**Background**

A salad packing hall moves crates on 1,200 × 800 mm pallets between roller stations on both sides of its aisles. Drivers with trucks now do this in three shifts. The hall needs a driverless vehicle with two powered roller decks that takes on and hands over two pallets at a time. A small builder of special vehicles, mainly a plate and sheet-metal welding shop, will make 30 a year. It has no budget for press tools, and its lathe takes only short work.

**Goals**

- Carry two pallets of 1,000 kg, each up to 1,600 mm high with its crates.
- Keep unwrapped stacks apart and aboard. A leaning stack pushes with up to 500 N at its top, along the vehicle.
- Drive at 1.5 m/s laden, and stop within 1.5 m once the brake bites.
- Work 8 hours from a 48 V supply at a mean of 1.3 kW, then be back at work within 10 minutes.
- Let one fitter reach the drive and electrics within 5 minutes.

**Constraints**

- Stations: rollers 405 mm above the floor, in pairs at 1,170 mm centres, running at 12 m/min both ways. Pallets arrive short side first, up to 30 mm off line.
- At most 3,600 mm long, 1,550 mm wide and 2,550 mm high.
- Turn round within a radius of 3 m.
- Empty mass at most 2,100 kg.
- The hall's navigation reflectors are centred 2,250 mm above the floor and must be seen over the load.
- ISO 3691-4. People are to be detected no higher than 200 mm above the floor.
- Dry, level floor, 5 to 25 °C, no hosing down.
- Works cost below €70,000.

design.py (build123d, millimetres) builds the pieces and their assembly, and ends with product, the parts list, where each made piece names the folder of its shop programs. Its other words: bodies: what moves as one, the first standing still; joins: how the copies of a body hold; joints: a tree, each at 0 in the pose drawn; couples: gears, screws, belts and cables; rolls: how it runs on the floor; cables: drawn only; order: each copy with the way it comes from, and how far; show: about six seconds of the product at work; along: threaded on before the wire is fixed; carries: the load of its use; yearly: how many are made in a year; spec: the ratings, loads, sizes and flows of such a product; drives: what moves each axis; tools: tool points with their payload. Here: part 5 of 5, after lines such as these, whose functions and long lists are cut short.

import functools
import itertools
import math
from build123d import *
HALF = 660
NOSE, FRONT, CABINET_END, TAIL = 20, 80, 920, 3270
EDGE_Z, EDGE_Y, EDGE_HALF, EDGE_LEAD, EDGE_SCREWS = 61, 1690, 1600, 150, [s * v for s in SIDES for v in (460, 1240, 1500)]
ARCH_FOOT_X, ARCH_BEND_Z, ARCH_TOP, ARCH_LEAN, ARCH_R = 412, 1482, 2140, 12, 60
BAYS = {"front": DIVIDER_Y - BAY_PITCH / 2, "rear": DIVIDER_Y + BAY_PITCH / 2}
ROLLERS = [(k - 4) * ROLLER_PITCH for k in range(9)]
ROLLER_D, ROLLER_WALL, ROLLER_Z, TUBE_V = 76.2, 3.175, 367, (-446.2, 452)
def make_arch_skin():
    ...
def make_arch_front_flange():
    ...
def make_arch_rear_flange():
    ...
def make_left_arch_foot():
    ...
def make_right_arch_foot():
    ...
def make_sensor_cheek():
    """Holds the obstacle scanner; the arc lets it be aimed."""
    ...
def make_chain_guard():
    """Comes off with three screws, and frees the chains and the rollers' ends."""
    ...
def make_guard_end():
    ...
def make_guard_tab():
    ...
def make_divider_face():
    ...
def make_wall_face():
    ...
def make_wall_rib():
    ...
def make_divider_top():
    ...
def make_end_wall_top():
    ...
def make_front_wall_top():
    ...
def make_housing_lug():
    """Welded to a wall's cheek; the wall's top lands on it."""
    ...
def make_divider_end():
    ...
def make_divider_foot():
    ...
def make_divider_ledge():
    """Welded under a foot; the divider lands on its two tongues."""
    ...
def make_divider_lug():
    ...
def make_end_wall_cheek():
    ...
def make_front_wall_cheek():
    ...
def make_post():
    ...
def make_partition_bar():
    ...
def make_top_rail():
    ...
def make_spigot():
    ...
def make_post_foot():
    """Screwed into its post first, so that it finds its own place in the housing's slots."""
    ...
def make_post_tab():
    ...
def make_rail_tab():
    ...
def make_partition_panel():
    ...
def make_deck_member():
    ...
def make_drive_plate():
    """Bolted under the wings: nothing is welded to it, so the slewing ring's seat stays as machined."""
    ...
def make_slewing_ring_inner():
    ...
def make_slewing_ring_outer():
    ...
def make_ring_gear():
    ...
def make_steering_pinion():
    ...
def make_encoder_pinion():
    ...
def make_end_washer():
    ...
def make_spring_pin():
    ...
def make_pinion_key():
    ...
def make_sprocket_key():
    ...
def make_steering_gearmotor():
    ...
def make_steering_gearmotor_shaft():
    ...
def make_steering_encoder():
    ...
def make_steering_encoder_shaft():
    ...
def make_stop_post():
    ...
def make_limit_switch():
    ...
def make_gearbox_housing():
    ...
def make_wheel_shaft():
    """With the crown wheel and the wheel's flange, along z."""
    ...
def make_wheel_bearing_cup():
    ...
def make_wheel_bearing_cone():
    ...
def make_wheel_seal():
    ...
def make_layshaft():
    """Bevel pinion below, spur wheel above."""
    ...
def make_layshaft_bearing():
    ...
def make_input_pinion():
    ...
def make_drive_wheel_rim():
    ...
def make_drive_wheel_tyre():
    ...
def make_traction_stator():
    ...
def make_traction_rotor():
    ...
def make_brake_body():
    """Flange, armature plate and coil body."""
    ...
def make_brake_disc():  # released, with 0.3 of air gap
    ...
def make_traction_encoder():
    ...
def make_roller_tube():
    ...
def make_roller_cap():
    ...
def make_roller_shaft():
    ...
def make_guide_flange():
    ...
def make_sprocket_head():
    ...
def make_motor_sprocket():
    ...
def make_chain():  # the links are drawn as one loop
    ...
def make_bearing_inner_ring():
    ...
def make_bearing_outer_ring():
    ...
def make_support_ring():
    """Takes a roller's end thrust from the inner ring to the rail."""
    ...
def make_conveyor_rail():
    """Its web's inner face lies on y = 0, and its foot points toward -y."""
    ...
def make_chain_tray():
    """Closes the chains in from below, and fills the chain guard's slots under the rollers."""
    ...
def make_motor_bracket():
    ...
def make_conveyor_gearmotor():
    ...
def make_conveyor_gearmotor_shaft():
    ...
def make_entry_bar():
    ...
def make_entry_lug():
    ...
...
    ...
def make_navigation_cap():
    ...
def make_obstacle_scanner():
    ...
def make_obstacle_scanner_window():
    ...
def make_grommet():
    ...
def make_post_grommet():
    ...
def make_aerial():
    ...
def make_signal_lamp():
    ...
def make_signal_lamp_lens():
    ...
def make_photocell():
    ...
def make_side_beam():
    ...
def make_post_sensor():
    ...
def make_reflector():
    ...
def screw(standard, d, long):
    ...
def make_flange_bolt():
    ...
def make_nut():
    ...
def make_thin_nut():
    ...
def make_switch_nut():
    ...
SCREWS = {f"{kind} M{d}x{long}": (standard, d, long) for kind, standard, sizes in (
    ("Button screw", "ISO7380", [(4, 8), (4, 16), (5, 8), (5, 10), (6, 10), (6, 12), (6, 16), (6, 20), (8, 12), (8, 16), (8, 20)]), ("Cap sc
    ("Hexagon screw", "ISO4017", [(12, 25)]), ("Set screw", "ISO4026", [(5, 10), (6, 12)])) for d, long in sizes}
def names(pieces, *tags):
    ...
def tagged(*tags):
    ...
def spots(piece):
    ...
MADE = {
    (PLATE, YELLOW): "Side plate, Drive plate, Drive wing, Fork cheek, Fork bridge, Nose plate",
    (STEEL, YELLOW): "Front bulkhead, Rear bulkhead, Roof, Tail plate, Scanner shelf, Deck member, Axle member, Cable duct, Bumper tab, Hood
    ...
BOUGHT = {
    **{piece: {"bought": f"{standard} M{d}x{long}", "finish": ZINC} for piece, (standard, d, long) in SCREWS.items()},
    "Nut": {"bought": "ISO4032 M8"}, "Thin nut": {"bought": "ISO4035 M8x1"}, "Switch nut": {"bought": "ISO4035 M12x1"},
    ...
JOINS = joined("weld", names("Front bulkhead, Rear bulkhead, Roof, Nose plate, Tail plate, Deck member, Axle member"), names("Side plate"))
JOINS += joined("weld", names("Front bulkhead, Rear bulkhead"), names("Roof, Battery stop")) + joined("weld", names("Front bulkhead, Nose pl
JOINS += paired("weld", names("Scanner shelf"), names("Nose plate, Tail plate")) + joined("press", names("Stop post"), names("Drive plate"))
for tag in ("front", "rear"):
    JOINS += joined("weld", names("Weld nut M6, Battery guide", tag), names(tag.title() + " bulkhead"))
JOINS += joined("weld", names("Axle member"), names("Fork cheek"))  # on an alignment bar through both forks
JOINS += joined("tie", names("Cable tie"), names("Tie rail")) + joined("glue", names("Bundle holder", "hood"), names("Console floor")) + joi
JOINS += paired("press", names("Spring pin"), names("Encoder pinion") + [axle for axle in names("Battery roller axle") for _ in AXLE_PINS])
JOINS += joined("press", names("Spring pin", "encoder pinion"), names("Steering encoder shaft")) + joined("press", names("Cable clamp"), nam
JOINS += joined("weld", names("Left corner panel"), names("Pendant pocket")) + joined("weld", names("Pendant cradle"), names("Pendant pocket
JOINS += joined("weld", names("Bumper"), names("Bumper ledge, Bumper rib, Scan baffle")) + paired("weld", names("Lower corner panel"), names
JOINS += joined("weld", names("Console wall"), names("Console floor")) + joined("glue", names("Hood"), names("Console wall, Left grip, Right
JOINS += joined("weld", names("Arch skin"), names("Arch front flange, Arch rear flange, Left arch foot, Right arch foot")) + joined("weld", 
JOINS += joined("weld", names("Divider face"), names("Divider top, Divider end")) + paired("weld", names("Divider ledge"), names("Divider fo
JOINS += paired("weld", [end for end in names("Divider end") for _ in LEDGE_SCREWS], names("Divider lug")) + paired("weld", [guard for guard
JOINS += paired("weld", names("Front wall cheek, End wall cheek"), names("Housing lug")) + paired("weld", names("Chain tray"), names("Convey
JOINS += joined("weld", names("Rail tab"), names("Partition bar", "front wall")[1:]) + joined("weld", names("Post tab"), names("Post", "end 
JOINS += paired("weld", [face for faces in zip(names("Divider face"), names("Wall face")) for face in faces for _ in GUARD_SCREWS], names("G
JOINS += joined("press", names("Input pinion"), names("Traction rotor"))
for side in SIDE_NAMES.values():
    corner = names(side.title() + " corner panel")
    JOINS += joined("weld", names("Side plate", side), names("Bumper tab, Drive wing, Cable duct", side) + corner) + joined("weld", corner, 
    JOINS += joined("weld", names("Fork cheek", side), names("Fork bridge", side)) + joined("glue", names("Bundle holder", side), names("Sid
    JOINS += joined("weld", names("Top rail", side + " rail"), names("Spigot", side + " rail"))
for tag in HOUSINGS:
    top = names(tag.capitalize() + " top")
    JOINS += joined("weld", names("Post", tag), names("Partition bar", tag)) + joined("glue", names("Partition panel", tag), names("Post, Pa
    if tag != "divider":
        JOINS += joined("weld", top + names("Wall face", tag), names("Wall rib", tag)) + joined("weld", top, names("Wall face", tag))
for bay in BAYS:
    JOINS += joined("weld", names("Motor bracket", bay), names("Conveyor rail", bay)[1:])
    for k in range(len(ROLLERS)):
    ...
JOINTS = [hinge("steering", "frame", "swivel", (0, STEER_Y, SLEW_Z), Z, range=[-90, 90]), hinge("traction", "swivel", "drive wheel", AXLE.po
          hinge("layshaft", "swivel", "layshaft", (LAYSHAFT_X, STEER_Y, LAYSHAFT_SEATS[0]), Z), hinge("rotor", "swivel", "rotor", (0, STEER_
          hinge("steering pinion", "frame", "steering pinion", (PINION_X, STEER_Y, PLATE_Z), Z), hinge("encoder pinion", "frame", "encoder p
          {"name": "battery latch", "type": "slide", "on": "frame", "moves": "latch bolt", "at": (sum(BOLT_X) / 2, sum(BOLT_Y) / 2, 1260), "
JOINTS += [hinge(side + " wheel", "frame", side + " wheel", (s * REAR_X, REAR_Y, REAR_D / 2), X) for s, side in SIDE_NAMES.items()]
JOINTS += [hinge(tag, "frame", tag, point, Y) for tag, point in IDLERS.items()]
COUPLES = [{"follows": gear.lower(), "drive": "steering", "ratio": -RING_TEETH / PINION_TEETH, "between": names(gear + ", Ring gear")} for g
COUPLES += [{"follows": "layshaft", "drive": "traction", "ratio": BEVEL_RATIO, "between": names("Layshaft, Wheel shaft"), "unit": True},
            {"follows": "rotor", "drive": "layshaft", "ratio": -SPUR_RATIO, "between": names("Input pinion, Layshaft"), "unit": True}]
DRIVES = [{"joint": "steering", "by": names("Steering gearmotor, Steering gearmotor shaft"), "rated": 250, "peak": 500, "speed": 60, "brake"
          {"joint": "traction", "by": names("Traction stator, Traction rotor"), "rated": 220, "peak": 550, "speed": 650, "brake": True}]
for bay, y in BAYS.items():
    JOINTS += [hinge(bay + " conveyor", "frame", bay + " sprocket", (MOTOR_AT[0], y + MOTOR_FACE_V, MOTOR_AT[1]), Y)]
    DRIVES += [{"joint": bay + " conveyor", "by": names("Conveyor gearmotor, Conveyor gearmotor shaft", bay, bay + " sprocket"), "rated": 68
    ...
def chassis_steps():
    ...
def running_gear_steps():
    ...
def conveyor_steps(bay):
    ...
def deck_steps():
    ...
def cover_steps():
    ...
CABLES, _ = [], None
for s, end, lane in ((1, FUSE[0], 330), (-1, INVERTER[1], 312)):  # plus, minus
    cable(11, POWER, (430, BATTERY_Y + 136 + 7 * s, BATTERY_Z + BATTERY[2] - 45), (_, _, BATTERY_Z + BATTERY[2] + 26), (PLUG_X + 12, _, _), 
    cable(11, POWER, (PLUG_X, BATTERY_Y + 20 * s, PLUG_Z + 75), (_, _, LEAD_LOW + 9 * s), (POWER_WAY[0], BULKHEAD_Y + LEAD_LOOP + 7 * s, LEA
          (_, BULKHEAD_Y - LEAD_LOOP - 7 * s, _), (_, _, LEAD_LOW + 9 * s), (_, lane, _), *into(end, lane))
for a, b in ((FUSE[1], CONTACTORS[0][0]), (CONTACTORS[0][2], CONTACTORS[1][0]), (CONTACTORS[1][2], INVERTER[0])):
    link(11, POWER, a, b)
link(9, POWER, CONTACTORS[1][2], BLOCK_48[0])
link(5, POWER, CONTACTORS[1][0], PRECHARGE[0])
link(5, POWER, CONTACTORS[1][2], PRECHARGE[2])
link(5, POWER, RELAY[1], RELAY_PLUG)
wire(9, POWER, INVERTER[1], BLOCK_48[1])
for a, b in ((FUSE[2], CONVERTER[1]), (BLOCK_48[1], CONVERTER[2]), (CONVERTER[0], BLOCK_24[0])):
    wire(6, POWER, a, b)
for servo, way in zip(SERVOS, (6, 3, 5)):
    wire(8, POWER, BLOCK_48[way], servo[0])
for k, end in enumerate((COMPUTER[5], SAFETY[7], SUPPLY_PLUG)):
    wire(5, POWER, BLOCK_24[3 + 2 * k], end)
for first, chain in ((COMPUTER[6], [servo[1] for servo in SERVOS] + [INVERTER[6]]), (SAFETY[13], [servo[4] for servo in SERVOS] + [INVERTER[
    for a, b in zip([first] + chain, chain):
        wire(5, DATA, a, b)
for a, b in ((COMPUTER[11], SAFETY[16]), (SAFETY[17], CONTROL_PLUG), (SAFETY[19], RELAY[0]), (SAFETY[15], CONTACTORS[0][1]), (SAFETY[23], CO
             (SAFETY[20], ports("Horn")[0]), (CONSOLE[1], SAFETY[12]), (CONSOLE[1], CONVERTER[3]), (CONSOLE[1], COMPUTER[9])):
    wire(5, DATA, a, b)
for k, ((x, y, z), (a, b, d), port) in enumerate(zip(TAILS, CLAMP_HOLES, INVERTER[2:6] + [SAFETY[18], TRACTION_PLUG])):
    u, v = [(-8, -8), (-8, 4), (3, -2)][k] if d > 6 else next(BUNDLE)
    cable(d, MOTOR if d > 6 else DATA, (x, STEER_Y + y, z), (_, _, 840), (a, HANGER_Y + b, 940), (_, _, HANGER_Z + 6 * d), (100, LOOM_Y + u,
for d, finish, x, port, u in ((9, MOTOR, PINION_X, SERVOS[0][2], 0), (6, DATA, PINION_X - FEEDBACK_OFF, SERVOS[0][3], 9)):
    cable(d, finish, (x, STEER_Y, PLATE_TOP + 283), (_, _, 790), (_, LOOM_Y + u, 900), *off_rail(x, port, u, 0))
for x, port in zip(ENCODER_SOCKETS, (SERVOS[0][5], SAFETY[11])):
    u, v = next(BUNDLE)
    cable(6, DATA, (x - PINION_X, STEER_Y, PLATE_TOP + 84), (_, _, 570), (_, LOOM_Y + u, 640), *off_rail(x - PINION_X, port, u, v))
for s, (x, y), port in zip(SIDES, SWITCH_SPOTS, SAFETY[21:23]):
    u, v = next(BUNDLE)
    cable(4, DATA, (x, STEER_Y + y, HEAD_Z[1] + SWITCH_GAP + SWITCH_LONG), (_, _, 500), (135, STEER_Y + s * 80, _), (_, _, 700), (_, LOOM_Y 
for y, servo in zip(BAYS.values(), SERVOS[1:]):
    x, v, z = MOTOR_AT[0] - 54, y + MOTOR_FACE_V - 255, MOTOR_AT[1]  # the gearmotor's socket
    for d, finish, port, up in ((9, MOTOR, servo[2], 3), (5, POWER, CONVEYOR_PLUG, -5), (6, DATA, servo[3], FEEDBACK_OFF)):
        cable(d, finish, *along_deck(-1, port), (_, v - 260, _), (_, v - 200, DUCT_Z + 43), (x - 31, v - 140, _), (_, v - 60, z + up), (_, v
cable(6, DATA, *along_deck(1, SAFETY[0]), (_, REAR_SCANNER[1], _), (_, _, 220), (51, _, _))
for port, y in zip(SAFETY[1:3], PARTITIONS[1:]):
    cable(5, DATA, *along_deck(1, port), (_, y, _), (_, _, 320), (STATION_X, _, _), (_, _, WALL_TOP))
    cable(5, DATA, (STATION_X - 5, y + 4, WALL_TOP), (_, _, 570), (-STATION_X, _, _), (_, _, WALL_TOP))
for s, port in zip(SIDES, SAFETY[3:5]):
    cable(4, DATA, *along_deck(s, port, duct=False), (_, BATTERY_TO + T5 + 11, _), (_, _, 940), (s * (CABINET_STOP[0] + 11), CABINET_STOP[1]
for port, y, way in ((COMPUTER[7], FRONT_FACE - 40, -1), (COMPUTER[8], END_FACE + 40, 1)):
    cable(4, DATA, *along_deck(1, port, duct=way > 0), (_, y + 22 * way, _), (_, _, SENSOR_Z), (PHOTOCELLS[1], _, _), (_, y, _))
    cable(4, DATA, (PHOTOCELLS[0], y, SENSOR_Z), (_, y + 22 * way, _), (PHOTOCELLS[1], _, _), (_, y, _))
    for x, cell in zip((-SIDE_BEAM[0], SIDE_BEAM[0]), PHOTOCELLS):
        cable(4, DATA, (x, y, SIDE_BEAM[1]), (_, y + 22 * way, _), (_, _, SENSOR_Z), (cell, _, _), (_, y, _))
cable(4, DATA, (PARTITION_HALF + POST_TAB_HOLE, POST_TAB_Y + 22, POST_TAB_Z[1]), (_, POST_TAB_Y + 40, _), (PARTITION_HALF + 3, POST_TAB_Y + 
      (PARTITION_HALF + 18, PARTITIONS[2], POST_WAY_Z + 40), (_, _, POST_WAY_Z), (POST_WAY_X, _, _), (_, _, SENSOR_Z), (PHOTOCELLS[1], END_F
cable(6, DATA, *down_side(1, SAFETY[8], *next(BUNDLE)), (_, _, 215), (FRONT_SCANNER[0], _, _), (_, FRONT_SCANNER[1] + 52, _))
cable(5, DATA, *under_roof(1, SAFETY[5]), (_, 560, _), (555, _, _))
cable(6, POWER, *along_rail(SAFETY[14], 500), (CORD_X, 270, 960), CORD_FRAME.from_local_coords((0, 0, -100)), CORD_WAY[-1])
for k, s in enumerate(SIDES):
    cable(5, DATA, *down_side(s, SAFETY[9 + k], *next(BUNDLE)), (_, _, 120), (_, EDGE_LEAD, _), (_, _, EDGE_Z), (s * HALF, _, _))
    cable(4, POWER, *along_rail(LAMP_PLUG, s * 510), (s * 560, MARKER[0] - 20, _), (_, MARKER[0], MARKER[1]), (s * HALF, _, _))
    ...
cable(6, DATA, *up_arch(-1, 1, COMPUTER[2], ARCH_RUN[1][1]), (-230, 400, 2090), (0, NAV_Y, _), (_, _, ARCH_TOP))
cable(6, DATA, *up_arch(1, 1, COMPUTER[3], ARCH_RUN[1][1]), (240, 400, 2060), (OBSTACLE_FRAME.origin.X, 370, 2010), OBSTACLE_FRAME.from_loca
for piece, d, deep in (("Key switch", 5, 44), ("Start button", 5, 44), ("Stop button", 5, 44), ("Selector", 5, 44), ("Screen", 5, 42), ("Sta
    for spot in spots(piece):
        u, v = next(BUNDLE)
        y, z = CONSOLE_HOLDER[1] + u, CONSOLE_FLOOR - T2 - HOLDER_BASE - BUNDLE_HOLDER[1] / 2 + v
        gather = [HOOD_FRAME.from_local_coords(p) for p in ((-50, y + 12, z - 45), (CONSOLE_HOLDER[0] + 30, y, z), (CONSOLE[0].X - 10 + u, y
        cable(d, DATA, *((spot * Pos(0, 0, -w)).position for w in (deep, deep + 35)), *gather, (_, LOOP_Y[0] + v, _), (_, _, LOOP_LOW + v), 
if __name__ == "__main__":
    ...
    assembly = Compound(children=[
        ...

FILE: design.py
        *[spot * piece for piece in [make_thin_nut()] for spot in spots("Thin nut")],  # Thin nut
        *[spot * piece for piece in [make_arch_skin()] for spot in spots("Arch skin")],  # Arch skin
        *[spot * piece for piece in [make_left_arch_foot()] for spot in spots("Left arch foot")],  # Left arch foot
        *[spot * piece for piece in [make_right_arch_foot()] for spot in spots("Right arch foot")],  # Right arch foot
        *[spot * piece for piece in [make_arch_front_flange()] for spot in spots("Arch front flange")],  # Arch front flange
        *[spot * piece for piece in [make_arch_rear_flange()] for spot in spots("Arch rear flange")],  # Arch rear flange
        *[spot * piece for piece in [make_navigation_scanner()] for spot in spots("Navigation scanner")],  # Navigation scanner
        *[spot * piece for piece in [make_navigation_window()] for spot in spots("Navigation window")],  # Navigation window
        *[spot * piece for piece in [make_navigation_cap()] for spot in spots("Navigation cap")],  # Navigation cap
        *[spot * piece for piece in [make_obstacle_scanner()] for spot in spots("Obstacle scanner")],  # Obstacle scanner
        *[spot * piece for piece in [make_obstacle_scanner_window()] for spot in spots("Obstacle scanner window")],  # Obstacle scanner window
        *[spot * piece for piece in [make_sensor_cheek()] for spot in spots("Sensor cheek")],  # Sensor cheek
        *[spot * piece for piece in [make_signal_lamp()] for spot in spots("Signal lamp")],  # Signal lamp
        *[spot * piece for piece in [make_signal_lamp_lens()] for spot in spots("Signal lamp lens")],  # Signal lamp lens
        *[spot * piece for piece in [make_cable_holder()] for spot in spots("Cable holder")],  # Cable holder
        *[spot * piece for piece in [make_aerial()] for spot in spots("Aerial")],  # Aerial
        *[spot * piece for piece in [make_grommet()] for spot in spots("Grommet")],  # Grommet
        *[spot * piece for piece in [make_front_wall_top()] for spot in spots("Front wall top")],  # Front wall top
        *[spot * piece for piece in [make_partition_bar()] for spot in spots("Partition bar")],  # Partition bar

        *[spot * piece for piece in [screw(*SCREWS["Button screw M8x16"])] for spot in spots("Button screw M8x16")],  # Button screw M8x16
        *[spot * piece for piece in [make_post()] for spot in spots("Post")],  # Post
        *[spot * piece for piece in [make_partition_panel()] for spot in spots("Partition panel")],  # Partition panel
        *[spot * piece for piece in [make_post_foot()] for spot in spots("Post foot")],  # Post foot
        *[spot * piece for piece in [make_flange_bolt()] for spot in spots("Flange bolt M8x20")],  # Flange bolt M8x20
        *[spot * piece for piece in [make_spigot()] for spot in spots("Spigot")],  # Spigot
        *[spot * piece for piece in [make_front_wall_cheek()] for spot in spots("Front wall cheek")],  # Front wall cheek
        *[spot * piece for piece in [make_housing_lug()] for spot in spots("Housing lug")],  # Housing lug
        *[spot * piece for piece in [make_divider_top()] for spot in spots("Divider top")],  # Divider top
        *[spot * piece for piece in [make_end_wall_top()] for spot in spots("End wall top")],  # End wall top
        *[spot * piece for piece in [make_end_wall_cheek()] for spot in spots("End wall cheek")],  # End wall cheek
        *[spot * piece for piece in [make_rail_tab()] for spot in spots("Rail tab")],  # Rail tab
        *[spot * piece for piece in [make_post_tab()] for spot in spots("Post tab")],  # Post tab
        *[spot * piece for piece in [make_post_grommet()] for spot in spots("Post grommet")],  # Post grommet
        *[spot * piece for piece in [make_post_sensor()] for spot in spots("Post sensor")],  # Post sensor
        *[spot * piece for piece in [make_top_rail()] for spot in spots("Top rail")],  # Top rail
        *[spot * piece for piece in [make_divider_end()] for spot in spots("Divider end")],  # Divider end
        *[spot * piece for piece in [make_divider_lug()] for spot in spots("Divider lug")],  # Divider lug
        *[spot * piece for piece in [make_divider_foot()] for spot in spots("Divider foot")],  # Divider foot
        *[spot * piece for piece in [make_divider_ledge()] for spot in spots("Divider ledge")],  # Divider ledge
        *[spot * piece for piece in [make_divider_face()] for spot in spots("Divider face")],  # Divider face
        *[spot * piece for piece in [make_reflector()] for spot in spots("Reflector")],  # Reflector
        *[spot * piece for piece in [make_nut()] for spot in spots("Nut")],  # Nut
        *[spot * piece for piece in [make_guard_tab()] for spot in spots("Guard tab")],  # Guard tab
        *[spot * piece for piece in [make_chain_guard()] for spot in spots("Chain guard")],  # Chain guard
        *[spot * piece for piece in [make_guard_end()] for spot in spots("Guard end")],  # Guard end
        *[spot * piece for piece in [make_wall_face()] for spot in spots("Wall face")],  # Wall face
        *[spot * piece for piece in [make_photocell()] for spot in spots("Photocell")],  # Photocell
        *[spot * piece for piece in [make_wall_rib()] for spot in spots("Wall rib")],  # Wall rib
        *[spot * piece for piece in [make_side_beam()] for spot in spots("Side beam")],  # Side beam
        *[spot * piece for piece in [make_drive_plate()] for spot in spots("Drive plate")],  # Drive plate
        *[spot * piece for piece in [make_slewing_ring_outer()] for spot in spots("Slewing ring outer")],  # Slewing ring outer
        *[spot * piece for piece in [make_slewing_ring_inner()] for spot in spots("Slewing ring inner")],  # Slewing ring inner
        *[spot * piece for piece in [make_ring_gear()] for spot in spots("Ring gear")],  # Ring gear
        *[spot * piece for piece in [make_gearbox_housing()] for spot in spots("Gearbox housing")],  # Gearbox housing
        *[spot * piece for piece in [make_wheel_bearing_cup()] for spot in spots("Wheel bearing cup")],  # Wheel bearing cup
        *[spot * piece for piece in [make_wheel_seal()] for spot in spots("Wheel seal")],  # Wheel seal
        *[spot * piece for piece in [make_layshaft_bearing()] for spot in spots("Layshaft bearing")],  # Layshaft bearing
        *[spot * piece for piece in [make_traction_stator()] for spot in spots("Traction stator")],  # Traction stator
        *[spot * piece for piece in [make_brake_body()] for spot in spots("Brake body")],  # Brake body
        *[spot * piece for piece in [make_traction_encoder()] for spot in spots("Traction encoder")],  # Traction encoder
        *[spot * piece for piece in [screw(*SCREWS["Cap screw M10x90"])] for spot in spots("Cap screw M10x90")],  # Cap screw M10x90
        *[spot * piece for piece in [screw(*SCREWS["Cap screw M6x75"])] for spot in spots("Cap screw M6x75")],  # Cap screw M6x75
        *[spot * piece for piece in [make_wheel_shaft()] for spot in spots("Wheel shaft")],  # Wheel shaft
        *[spot * piece for piece in [make_drive_wheel_rim()] for spot in spots("Drive wheel rim")],  # Drive wheel rim
        *[spot * piece for piece in [make_drive_wheel_tyre()] for spot in spots("Drive wheel tyre")],  # Drive wheel tyre
        *[spot * piece for piece in [make_wheel_bearing_cone()] for spot in spots("Wheel bearing cone")],  # Wheel bearing cone
        *[spot * piece for piece in [screw(*SCREWS["Hexagon screw M12x25"])] for spot in spots("Hexagon screw M12x25")],  # Hexagon screw M12x25
        *[spot * piece for piece in [make_layshaft()] for spot in spots("Layshaft")],  # Layshaft
        *[spot * piece for piece in [make_traction_rotor()] for spot in spots("Traction rotor")],  # Traction rotor
        *[spot * piece for piece in [make_input_pinion()] for spot in spots("Input pinion")],  # Input pinion
        *[spot * piece for piece in [make_brake_disc()] for spot in spots("Brake disc")],  # Brake disc
        *[spot * piece for piece in [make_stop_post()] for spot in spots("Stop post")],  # Stop post
        *[spot * piece for piece in [make_limit_switch()] for spot in spots("Limit switch")],  # Limit switch
        *[spot * piece for piece in [make_switch_nut()] for spot in spots("Switch nut")],  # Switch nut
        *[spot * piece for piece in [make_steering_gearmotor()] for spot in spots("Steering gearmotor")],  # Steering gearmotor
        *[spot * piece for piece in [make_steering_gearmotor_shaft()] for spot in spots("Steering gearmotor shaft")],  # Steering gearmotor shaft
        *[spot * piece for piece in [make_steering_pinion()] for spot in spots("Steering pinion")],  # Steering pinion
        *[spot * piece for piece in [make_steering_encoder()] for spot in spots("Steering encoder")],  # Steering encoder
        *[spot * piece for piece in [make_steering_encoder_shaft()] for spot in spots("Steering encoder shaft")],  # Steering encoder shaft
        *[spot * piece for piece in [make_encoder_pinion()] for spot in spots("Encoder pinion")],  # Encoder pinion
        *[spot * piece for piece in [make_spring_pin()] for spot in spots("Spring pin")],  # Spring pin
        *[spot * piece for piece in [make_end_washer()] for spot in spots("End washer")],  # End washer
        *[spot * piece for piece in [make_pinion_key()] for spot in spots("Pinion key")],  # Pinion key
        *[spot * piece for piece in [make_conveyor_rail()] for spot in spots("Conveyor rail")],  # Conveyor rail
        *[spot * piece for piece in [make_deck_member()] for spot in spots("Deck member")],  # Deck member
        *[spot * piece for piece in [screw(*SCREWS["Cap screw M8x16"])] for spot in spots("Cap screw M8x16")],  # Cap screw M8x16
        *[spot * piece for piece in [make_chain_tray()] for spot in spots("Chain tray")],  # Chain tray
        *[spot * piece for piece in [make_roller_shaft()] for spot in spots("Roller shaft")],  # Roller shaft
        *[spot * piece for piece in [make_bearing_inner_ring()] for spot in spots("Bearing inner ring")],  # Bearing inner ring
        *[spot * piece for piece in [make_support_ring()] for spot in spots("Support ring")],  # Support ring
        *[spot * piece for piece in [make_bearing_outer_ring()] for spot in spots("Bearing outer ring")],  # Bearing outer ring
        *[spot * piece for piece in [make_roller_tube()] for spot in spots("Roller tube")],  # Roller tube
        *[spot * piece for piece in [make_roller_cap()] for spot in spots("Roller cap")],  # Roller cap
        *[spot * piece for piece in [make_sprocket_head()] for spot in spots("Sprocket head")],  # Sprocket head
        *[spot * piece for piece in [make_guide_flange()] for spot in spots("Guide flange")],  # Guide flange
        *[spot * piece for piece in [make_chain()] for spot in spots("Chain")],  # Chain
        *[spot * piece for piece in [make_motor_bracket()] for spot in spots("Motor bracket")],  # Motor bracket
        *[spot * piece for piece in [make_conveyor_gearmotor()] for spot in spots("Conveyor gearmotor")],  # Conveyor gearmotor
        *[spot * piece for piece in [make_conveyor_gearmotor_shaft()] for spot in spots("Conveyor gearmotor shaft")],  # Conveyor gearmotor shaft
        *[spot * piece for piece in [make_motor_sprocket()] for spot in spots("Motor sprocket")],  # Motor sprocket
        *[spot * piece for piece in [make_sprocket_key()] for spot in spots("Sprocket key")],  # Sprocket key
        *[spot * piece for piece in [make_entry_bar()] for spot in spots("Entry bar")],  # Entry bar
        *[spot * piece for piece in [make_entry_lug()] for spot in spots("Entry lug")],  # Entry lug
        *[spot * piece for piece in [screw(*SCREWS["Set screw M5x10"])] for spot in spots("Set screw M5x10")],  # Set screw M5x10
        *[spot * piece for piece in [make_entry_axle()] for spot in spots("Entry axle")],  # Entry axle
        *[spot * piece for piece in [make_entry_roller()] for spot in spots("Entry roller")],  # Entry roller
        *[spot * piece for piece in [make_battery_roller()] for spot in spots("Battery roller")],  # Battery roller
        *[spot * piece for piece in [make_battery_roller_axle()] for spot in spots("Battery roller axle")],  # Battery roller axle
        *[spot * piece for piece in [make_battery()] for spot in spots("Battery")],  # Battery
        *[spot * piece for piece in [make_battery_catch()] for spot in spots("Battery catch")],  # Battery catch
        *[spot * piece for piece in [make_battery_plug()] for spot in spots("Battery plug")],  # Battery plug
        *[spot * piece for piece in [make_battery_plug_handle()] for spot in spots("Battery plug handle")],  # Battery plug handle
        *[spot * piece for piece in [make_battery_latch()] for spot in spots("Battery latch")],  # Battery latch
        *[spot * piece for piece in [make_latch_bolt()] for spot in spots("Latch bolt")],  # Latch bolt
        *[spot * piece for piece in [screw(*SCREWS["Button screw M8x20"])] for spot in spots("Button screw M8x20")],  # Button screw M8x20
        *[spot * piece for piece in [make_latch_guard()] for spot in spots("Latch guard")],  # Latch guard
        *[spot * piece for piece in [make_battery_bar()] for spot in spots("Battery bar")],  # Battery bar
        *[spot * piece for piece in [make_battery_stop()] for spot in spots("Battery stop")],  # Battery stop
        *[spot * piece for piece in [make_buffer_stud()] for spot in spots("Buffer stud")],  # Buffer stud
        *[spot * piece for piece in [make_buffer()] for spot in spots("Buffer")],  # Buffer
        *[spot * piece for piece in [make_electrical_plate()] for spot in spots("Electrical plate")],  # Electrical plate
        *[spot * piece for piece in [make_cable_hanger()] for spot in spots("Cable hanger")],  # Cable hanger
        *[spot * piece for piece in [make_tie_rail()] for spot in spots("Tie rail")],  # Tie rail
        *[spot * piece for piece in [make_cable_clamp()] for spot in spots("Cable clamp")],  # Cable clamp
        *[spot * piece for piece in [make_cable_tie()] for spot in spots("Cable tie")],  # Cable tie
        *[spot * piece for piece in [screw(*SCREWS["Button screw M5x8"])] for spot in spots("Button screw M5x8")],  # Button screw M5x8
        *[spot * piece for piece in [screw(*SCREWS["Button screw M5x10"])] for spot in spots("Button screw M5x10")],  # Button screw M5x10
        *[spot * piece for piece in [make_traction_inverter()] for spot in spots("Traction inverter")],  # Traction inverter
        *[spot * piece for piece in [make_servo_drive()] for spot in spots("Servo drive")],  # Servo drive
        *[spot * piece for piece in [make_contactor()] for spot in spots("Contactor")],  # Contactor
        *[spot * piece for piece in [make_precharge_unit()] for spot in spots("Precharge unit")],  # Precharge unit
        *[spot * piece for piece in [make_fuse_holder()] for spot in spots("Fuse holder")],  # Fuse holder
        *[spot * piece for piece in [make_converter()] for spot in spots("Converter")],  # Converter
        *[spot * piece for piece in [make_fuse_block()] for spot in spots("Fuse block")],  # Fuse block
        *[spot * piece for piece in [make_horn()] for spot in spots("Horn")],  # Horn
        *[spot * piece for piece in [make_vehicle_computer()] for spot in spots("Vehicle computer")],  # Vehicle computer
        *[spot * piece for piece in [make_safety_controller()] for spot in spots("Safety controller")],  # Safety controller
        *[spot * piece for piece in [make_brake_relay()] for spot in spots("Brake relay")],  # Brake relay
        *[spot * piece for piece in [make_console_connector()] for spot in spots("Console connector")],  # Console connector
        *[spot * piece for piece in [make_brake_board()] for spot in spots("Brake board")],  # Brake board
        *[spot * piece for piece in [make_standoff()] for spot in spots("Standoff")],  # Standoff
        *[spot * piece for piece in [screw(*SCREWS["Cap screw M3x6"])] for spot in spots("Cap screw M3x6")],  # Cap screw M3x6
    ])

product = {
    "name": "Twin roller conveyor AGV",
    "yearly": 30,
    "pieces": {**{piece: {"folder": piece.lower().replace(" ", "_"), "material": material, "finish": finish} for (material, finish), pieces in MADE.items() for piece in pieces.split(", ")}, **BOUGHT},
    "bodies": {"frame": [], **{joint["moves"]: tagged(joint["moves"]) for joint in JOINTS}},
    "joins": JOINS,
    "joints": JOINTS,
    "couples": COUPLES,
    "drives": DRIVES,
    "tools": [{"on": names("Roller shaft", f"{bay} roller 5 shaft")[0], "at": [0, y, ROLLER_Z + ROLLER_D / 2], "payload_kg": 1000} for bay, y in BAYS.items()],  # a pallet lies on all nine rollers
    "carries": [{"on": names("Roller tube", *[f"{bay} roller {k + 1}" for k in range(len(ROLLERS))]), "newtons": 9810} for bay in BAYS],
    "rolls": {"along": [0, -1, 0], "wheels": [["traction", "Drive wheel tyre-1"], ["left wheel", "Rear wheel tread-1"], ["right wheel", "Rear wheel tread-2"]], "driven_by": "traction"},
    "cables": CABLES,
    "order": chassis_steps() + running_gear_steps() + [step for bay in BAYS for step in conveyor_steps(bay)] + deck_steps() + cover_steps(),
    "show": [{"move": {"steering": 60}, "seconds": 1}, {"move": {"steering": -35}, "seconds": 1.5}, {"move": {"steering": 0}, "seconds": 0.6}, {"light": True, "seconds": 0.3},
             {"move": {"traction": 540}, "seconds": 1.8}, {"move": {"front conveyor": 540, "rear conveyor": -540}, "seconds": 1.8, "steady": True}],
    "spec": {"size": [2 * (HALF + 32), EDGE_Y + EDGE_HALF - NOSE, ARCH_TOP + 140], "grams": 1700000,
             "volts": 48, "watts": 1300, "run_hours": 8}}
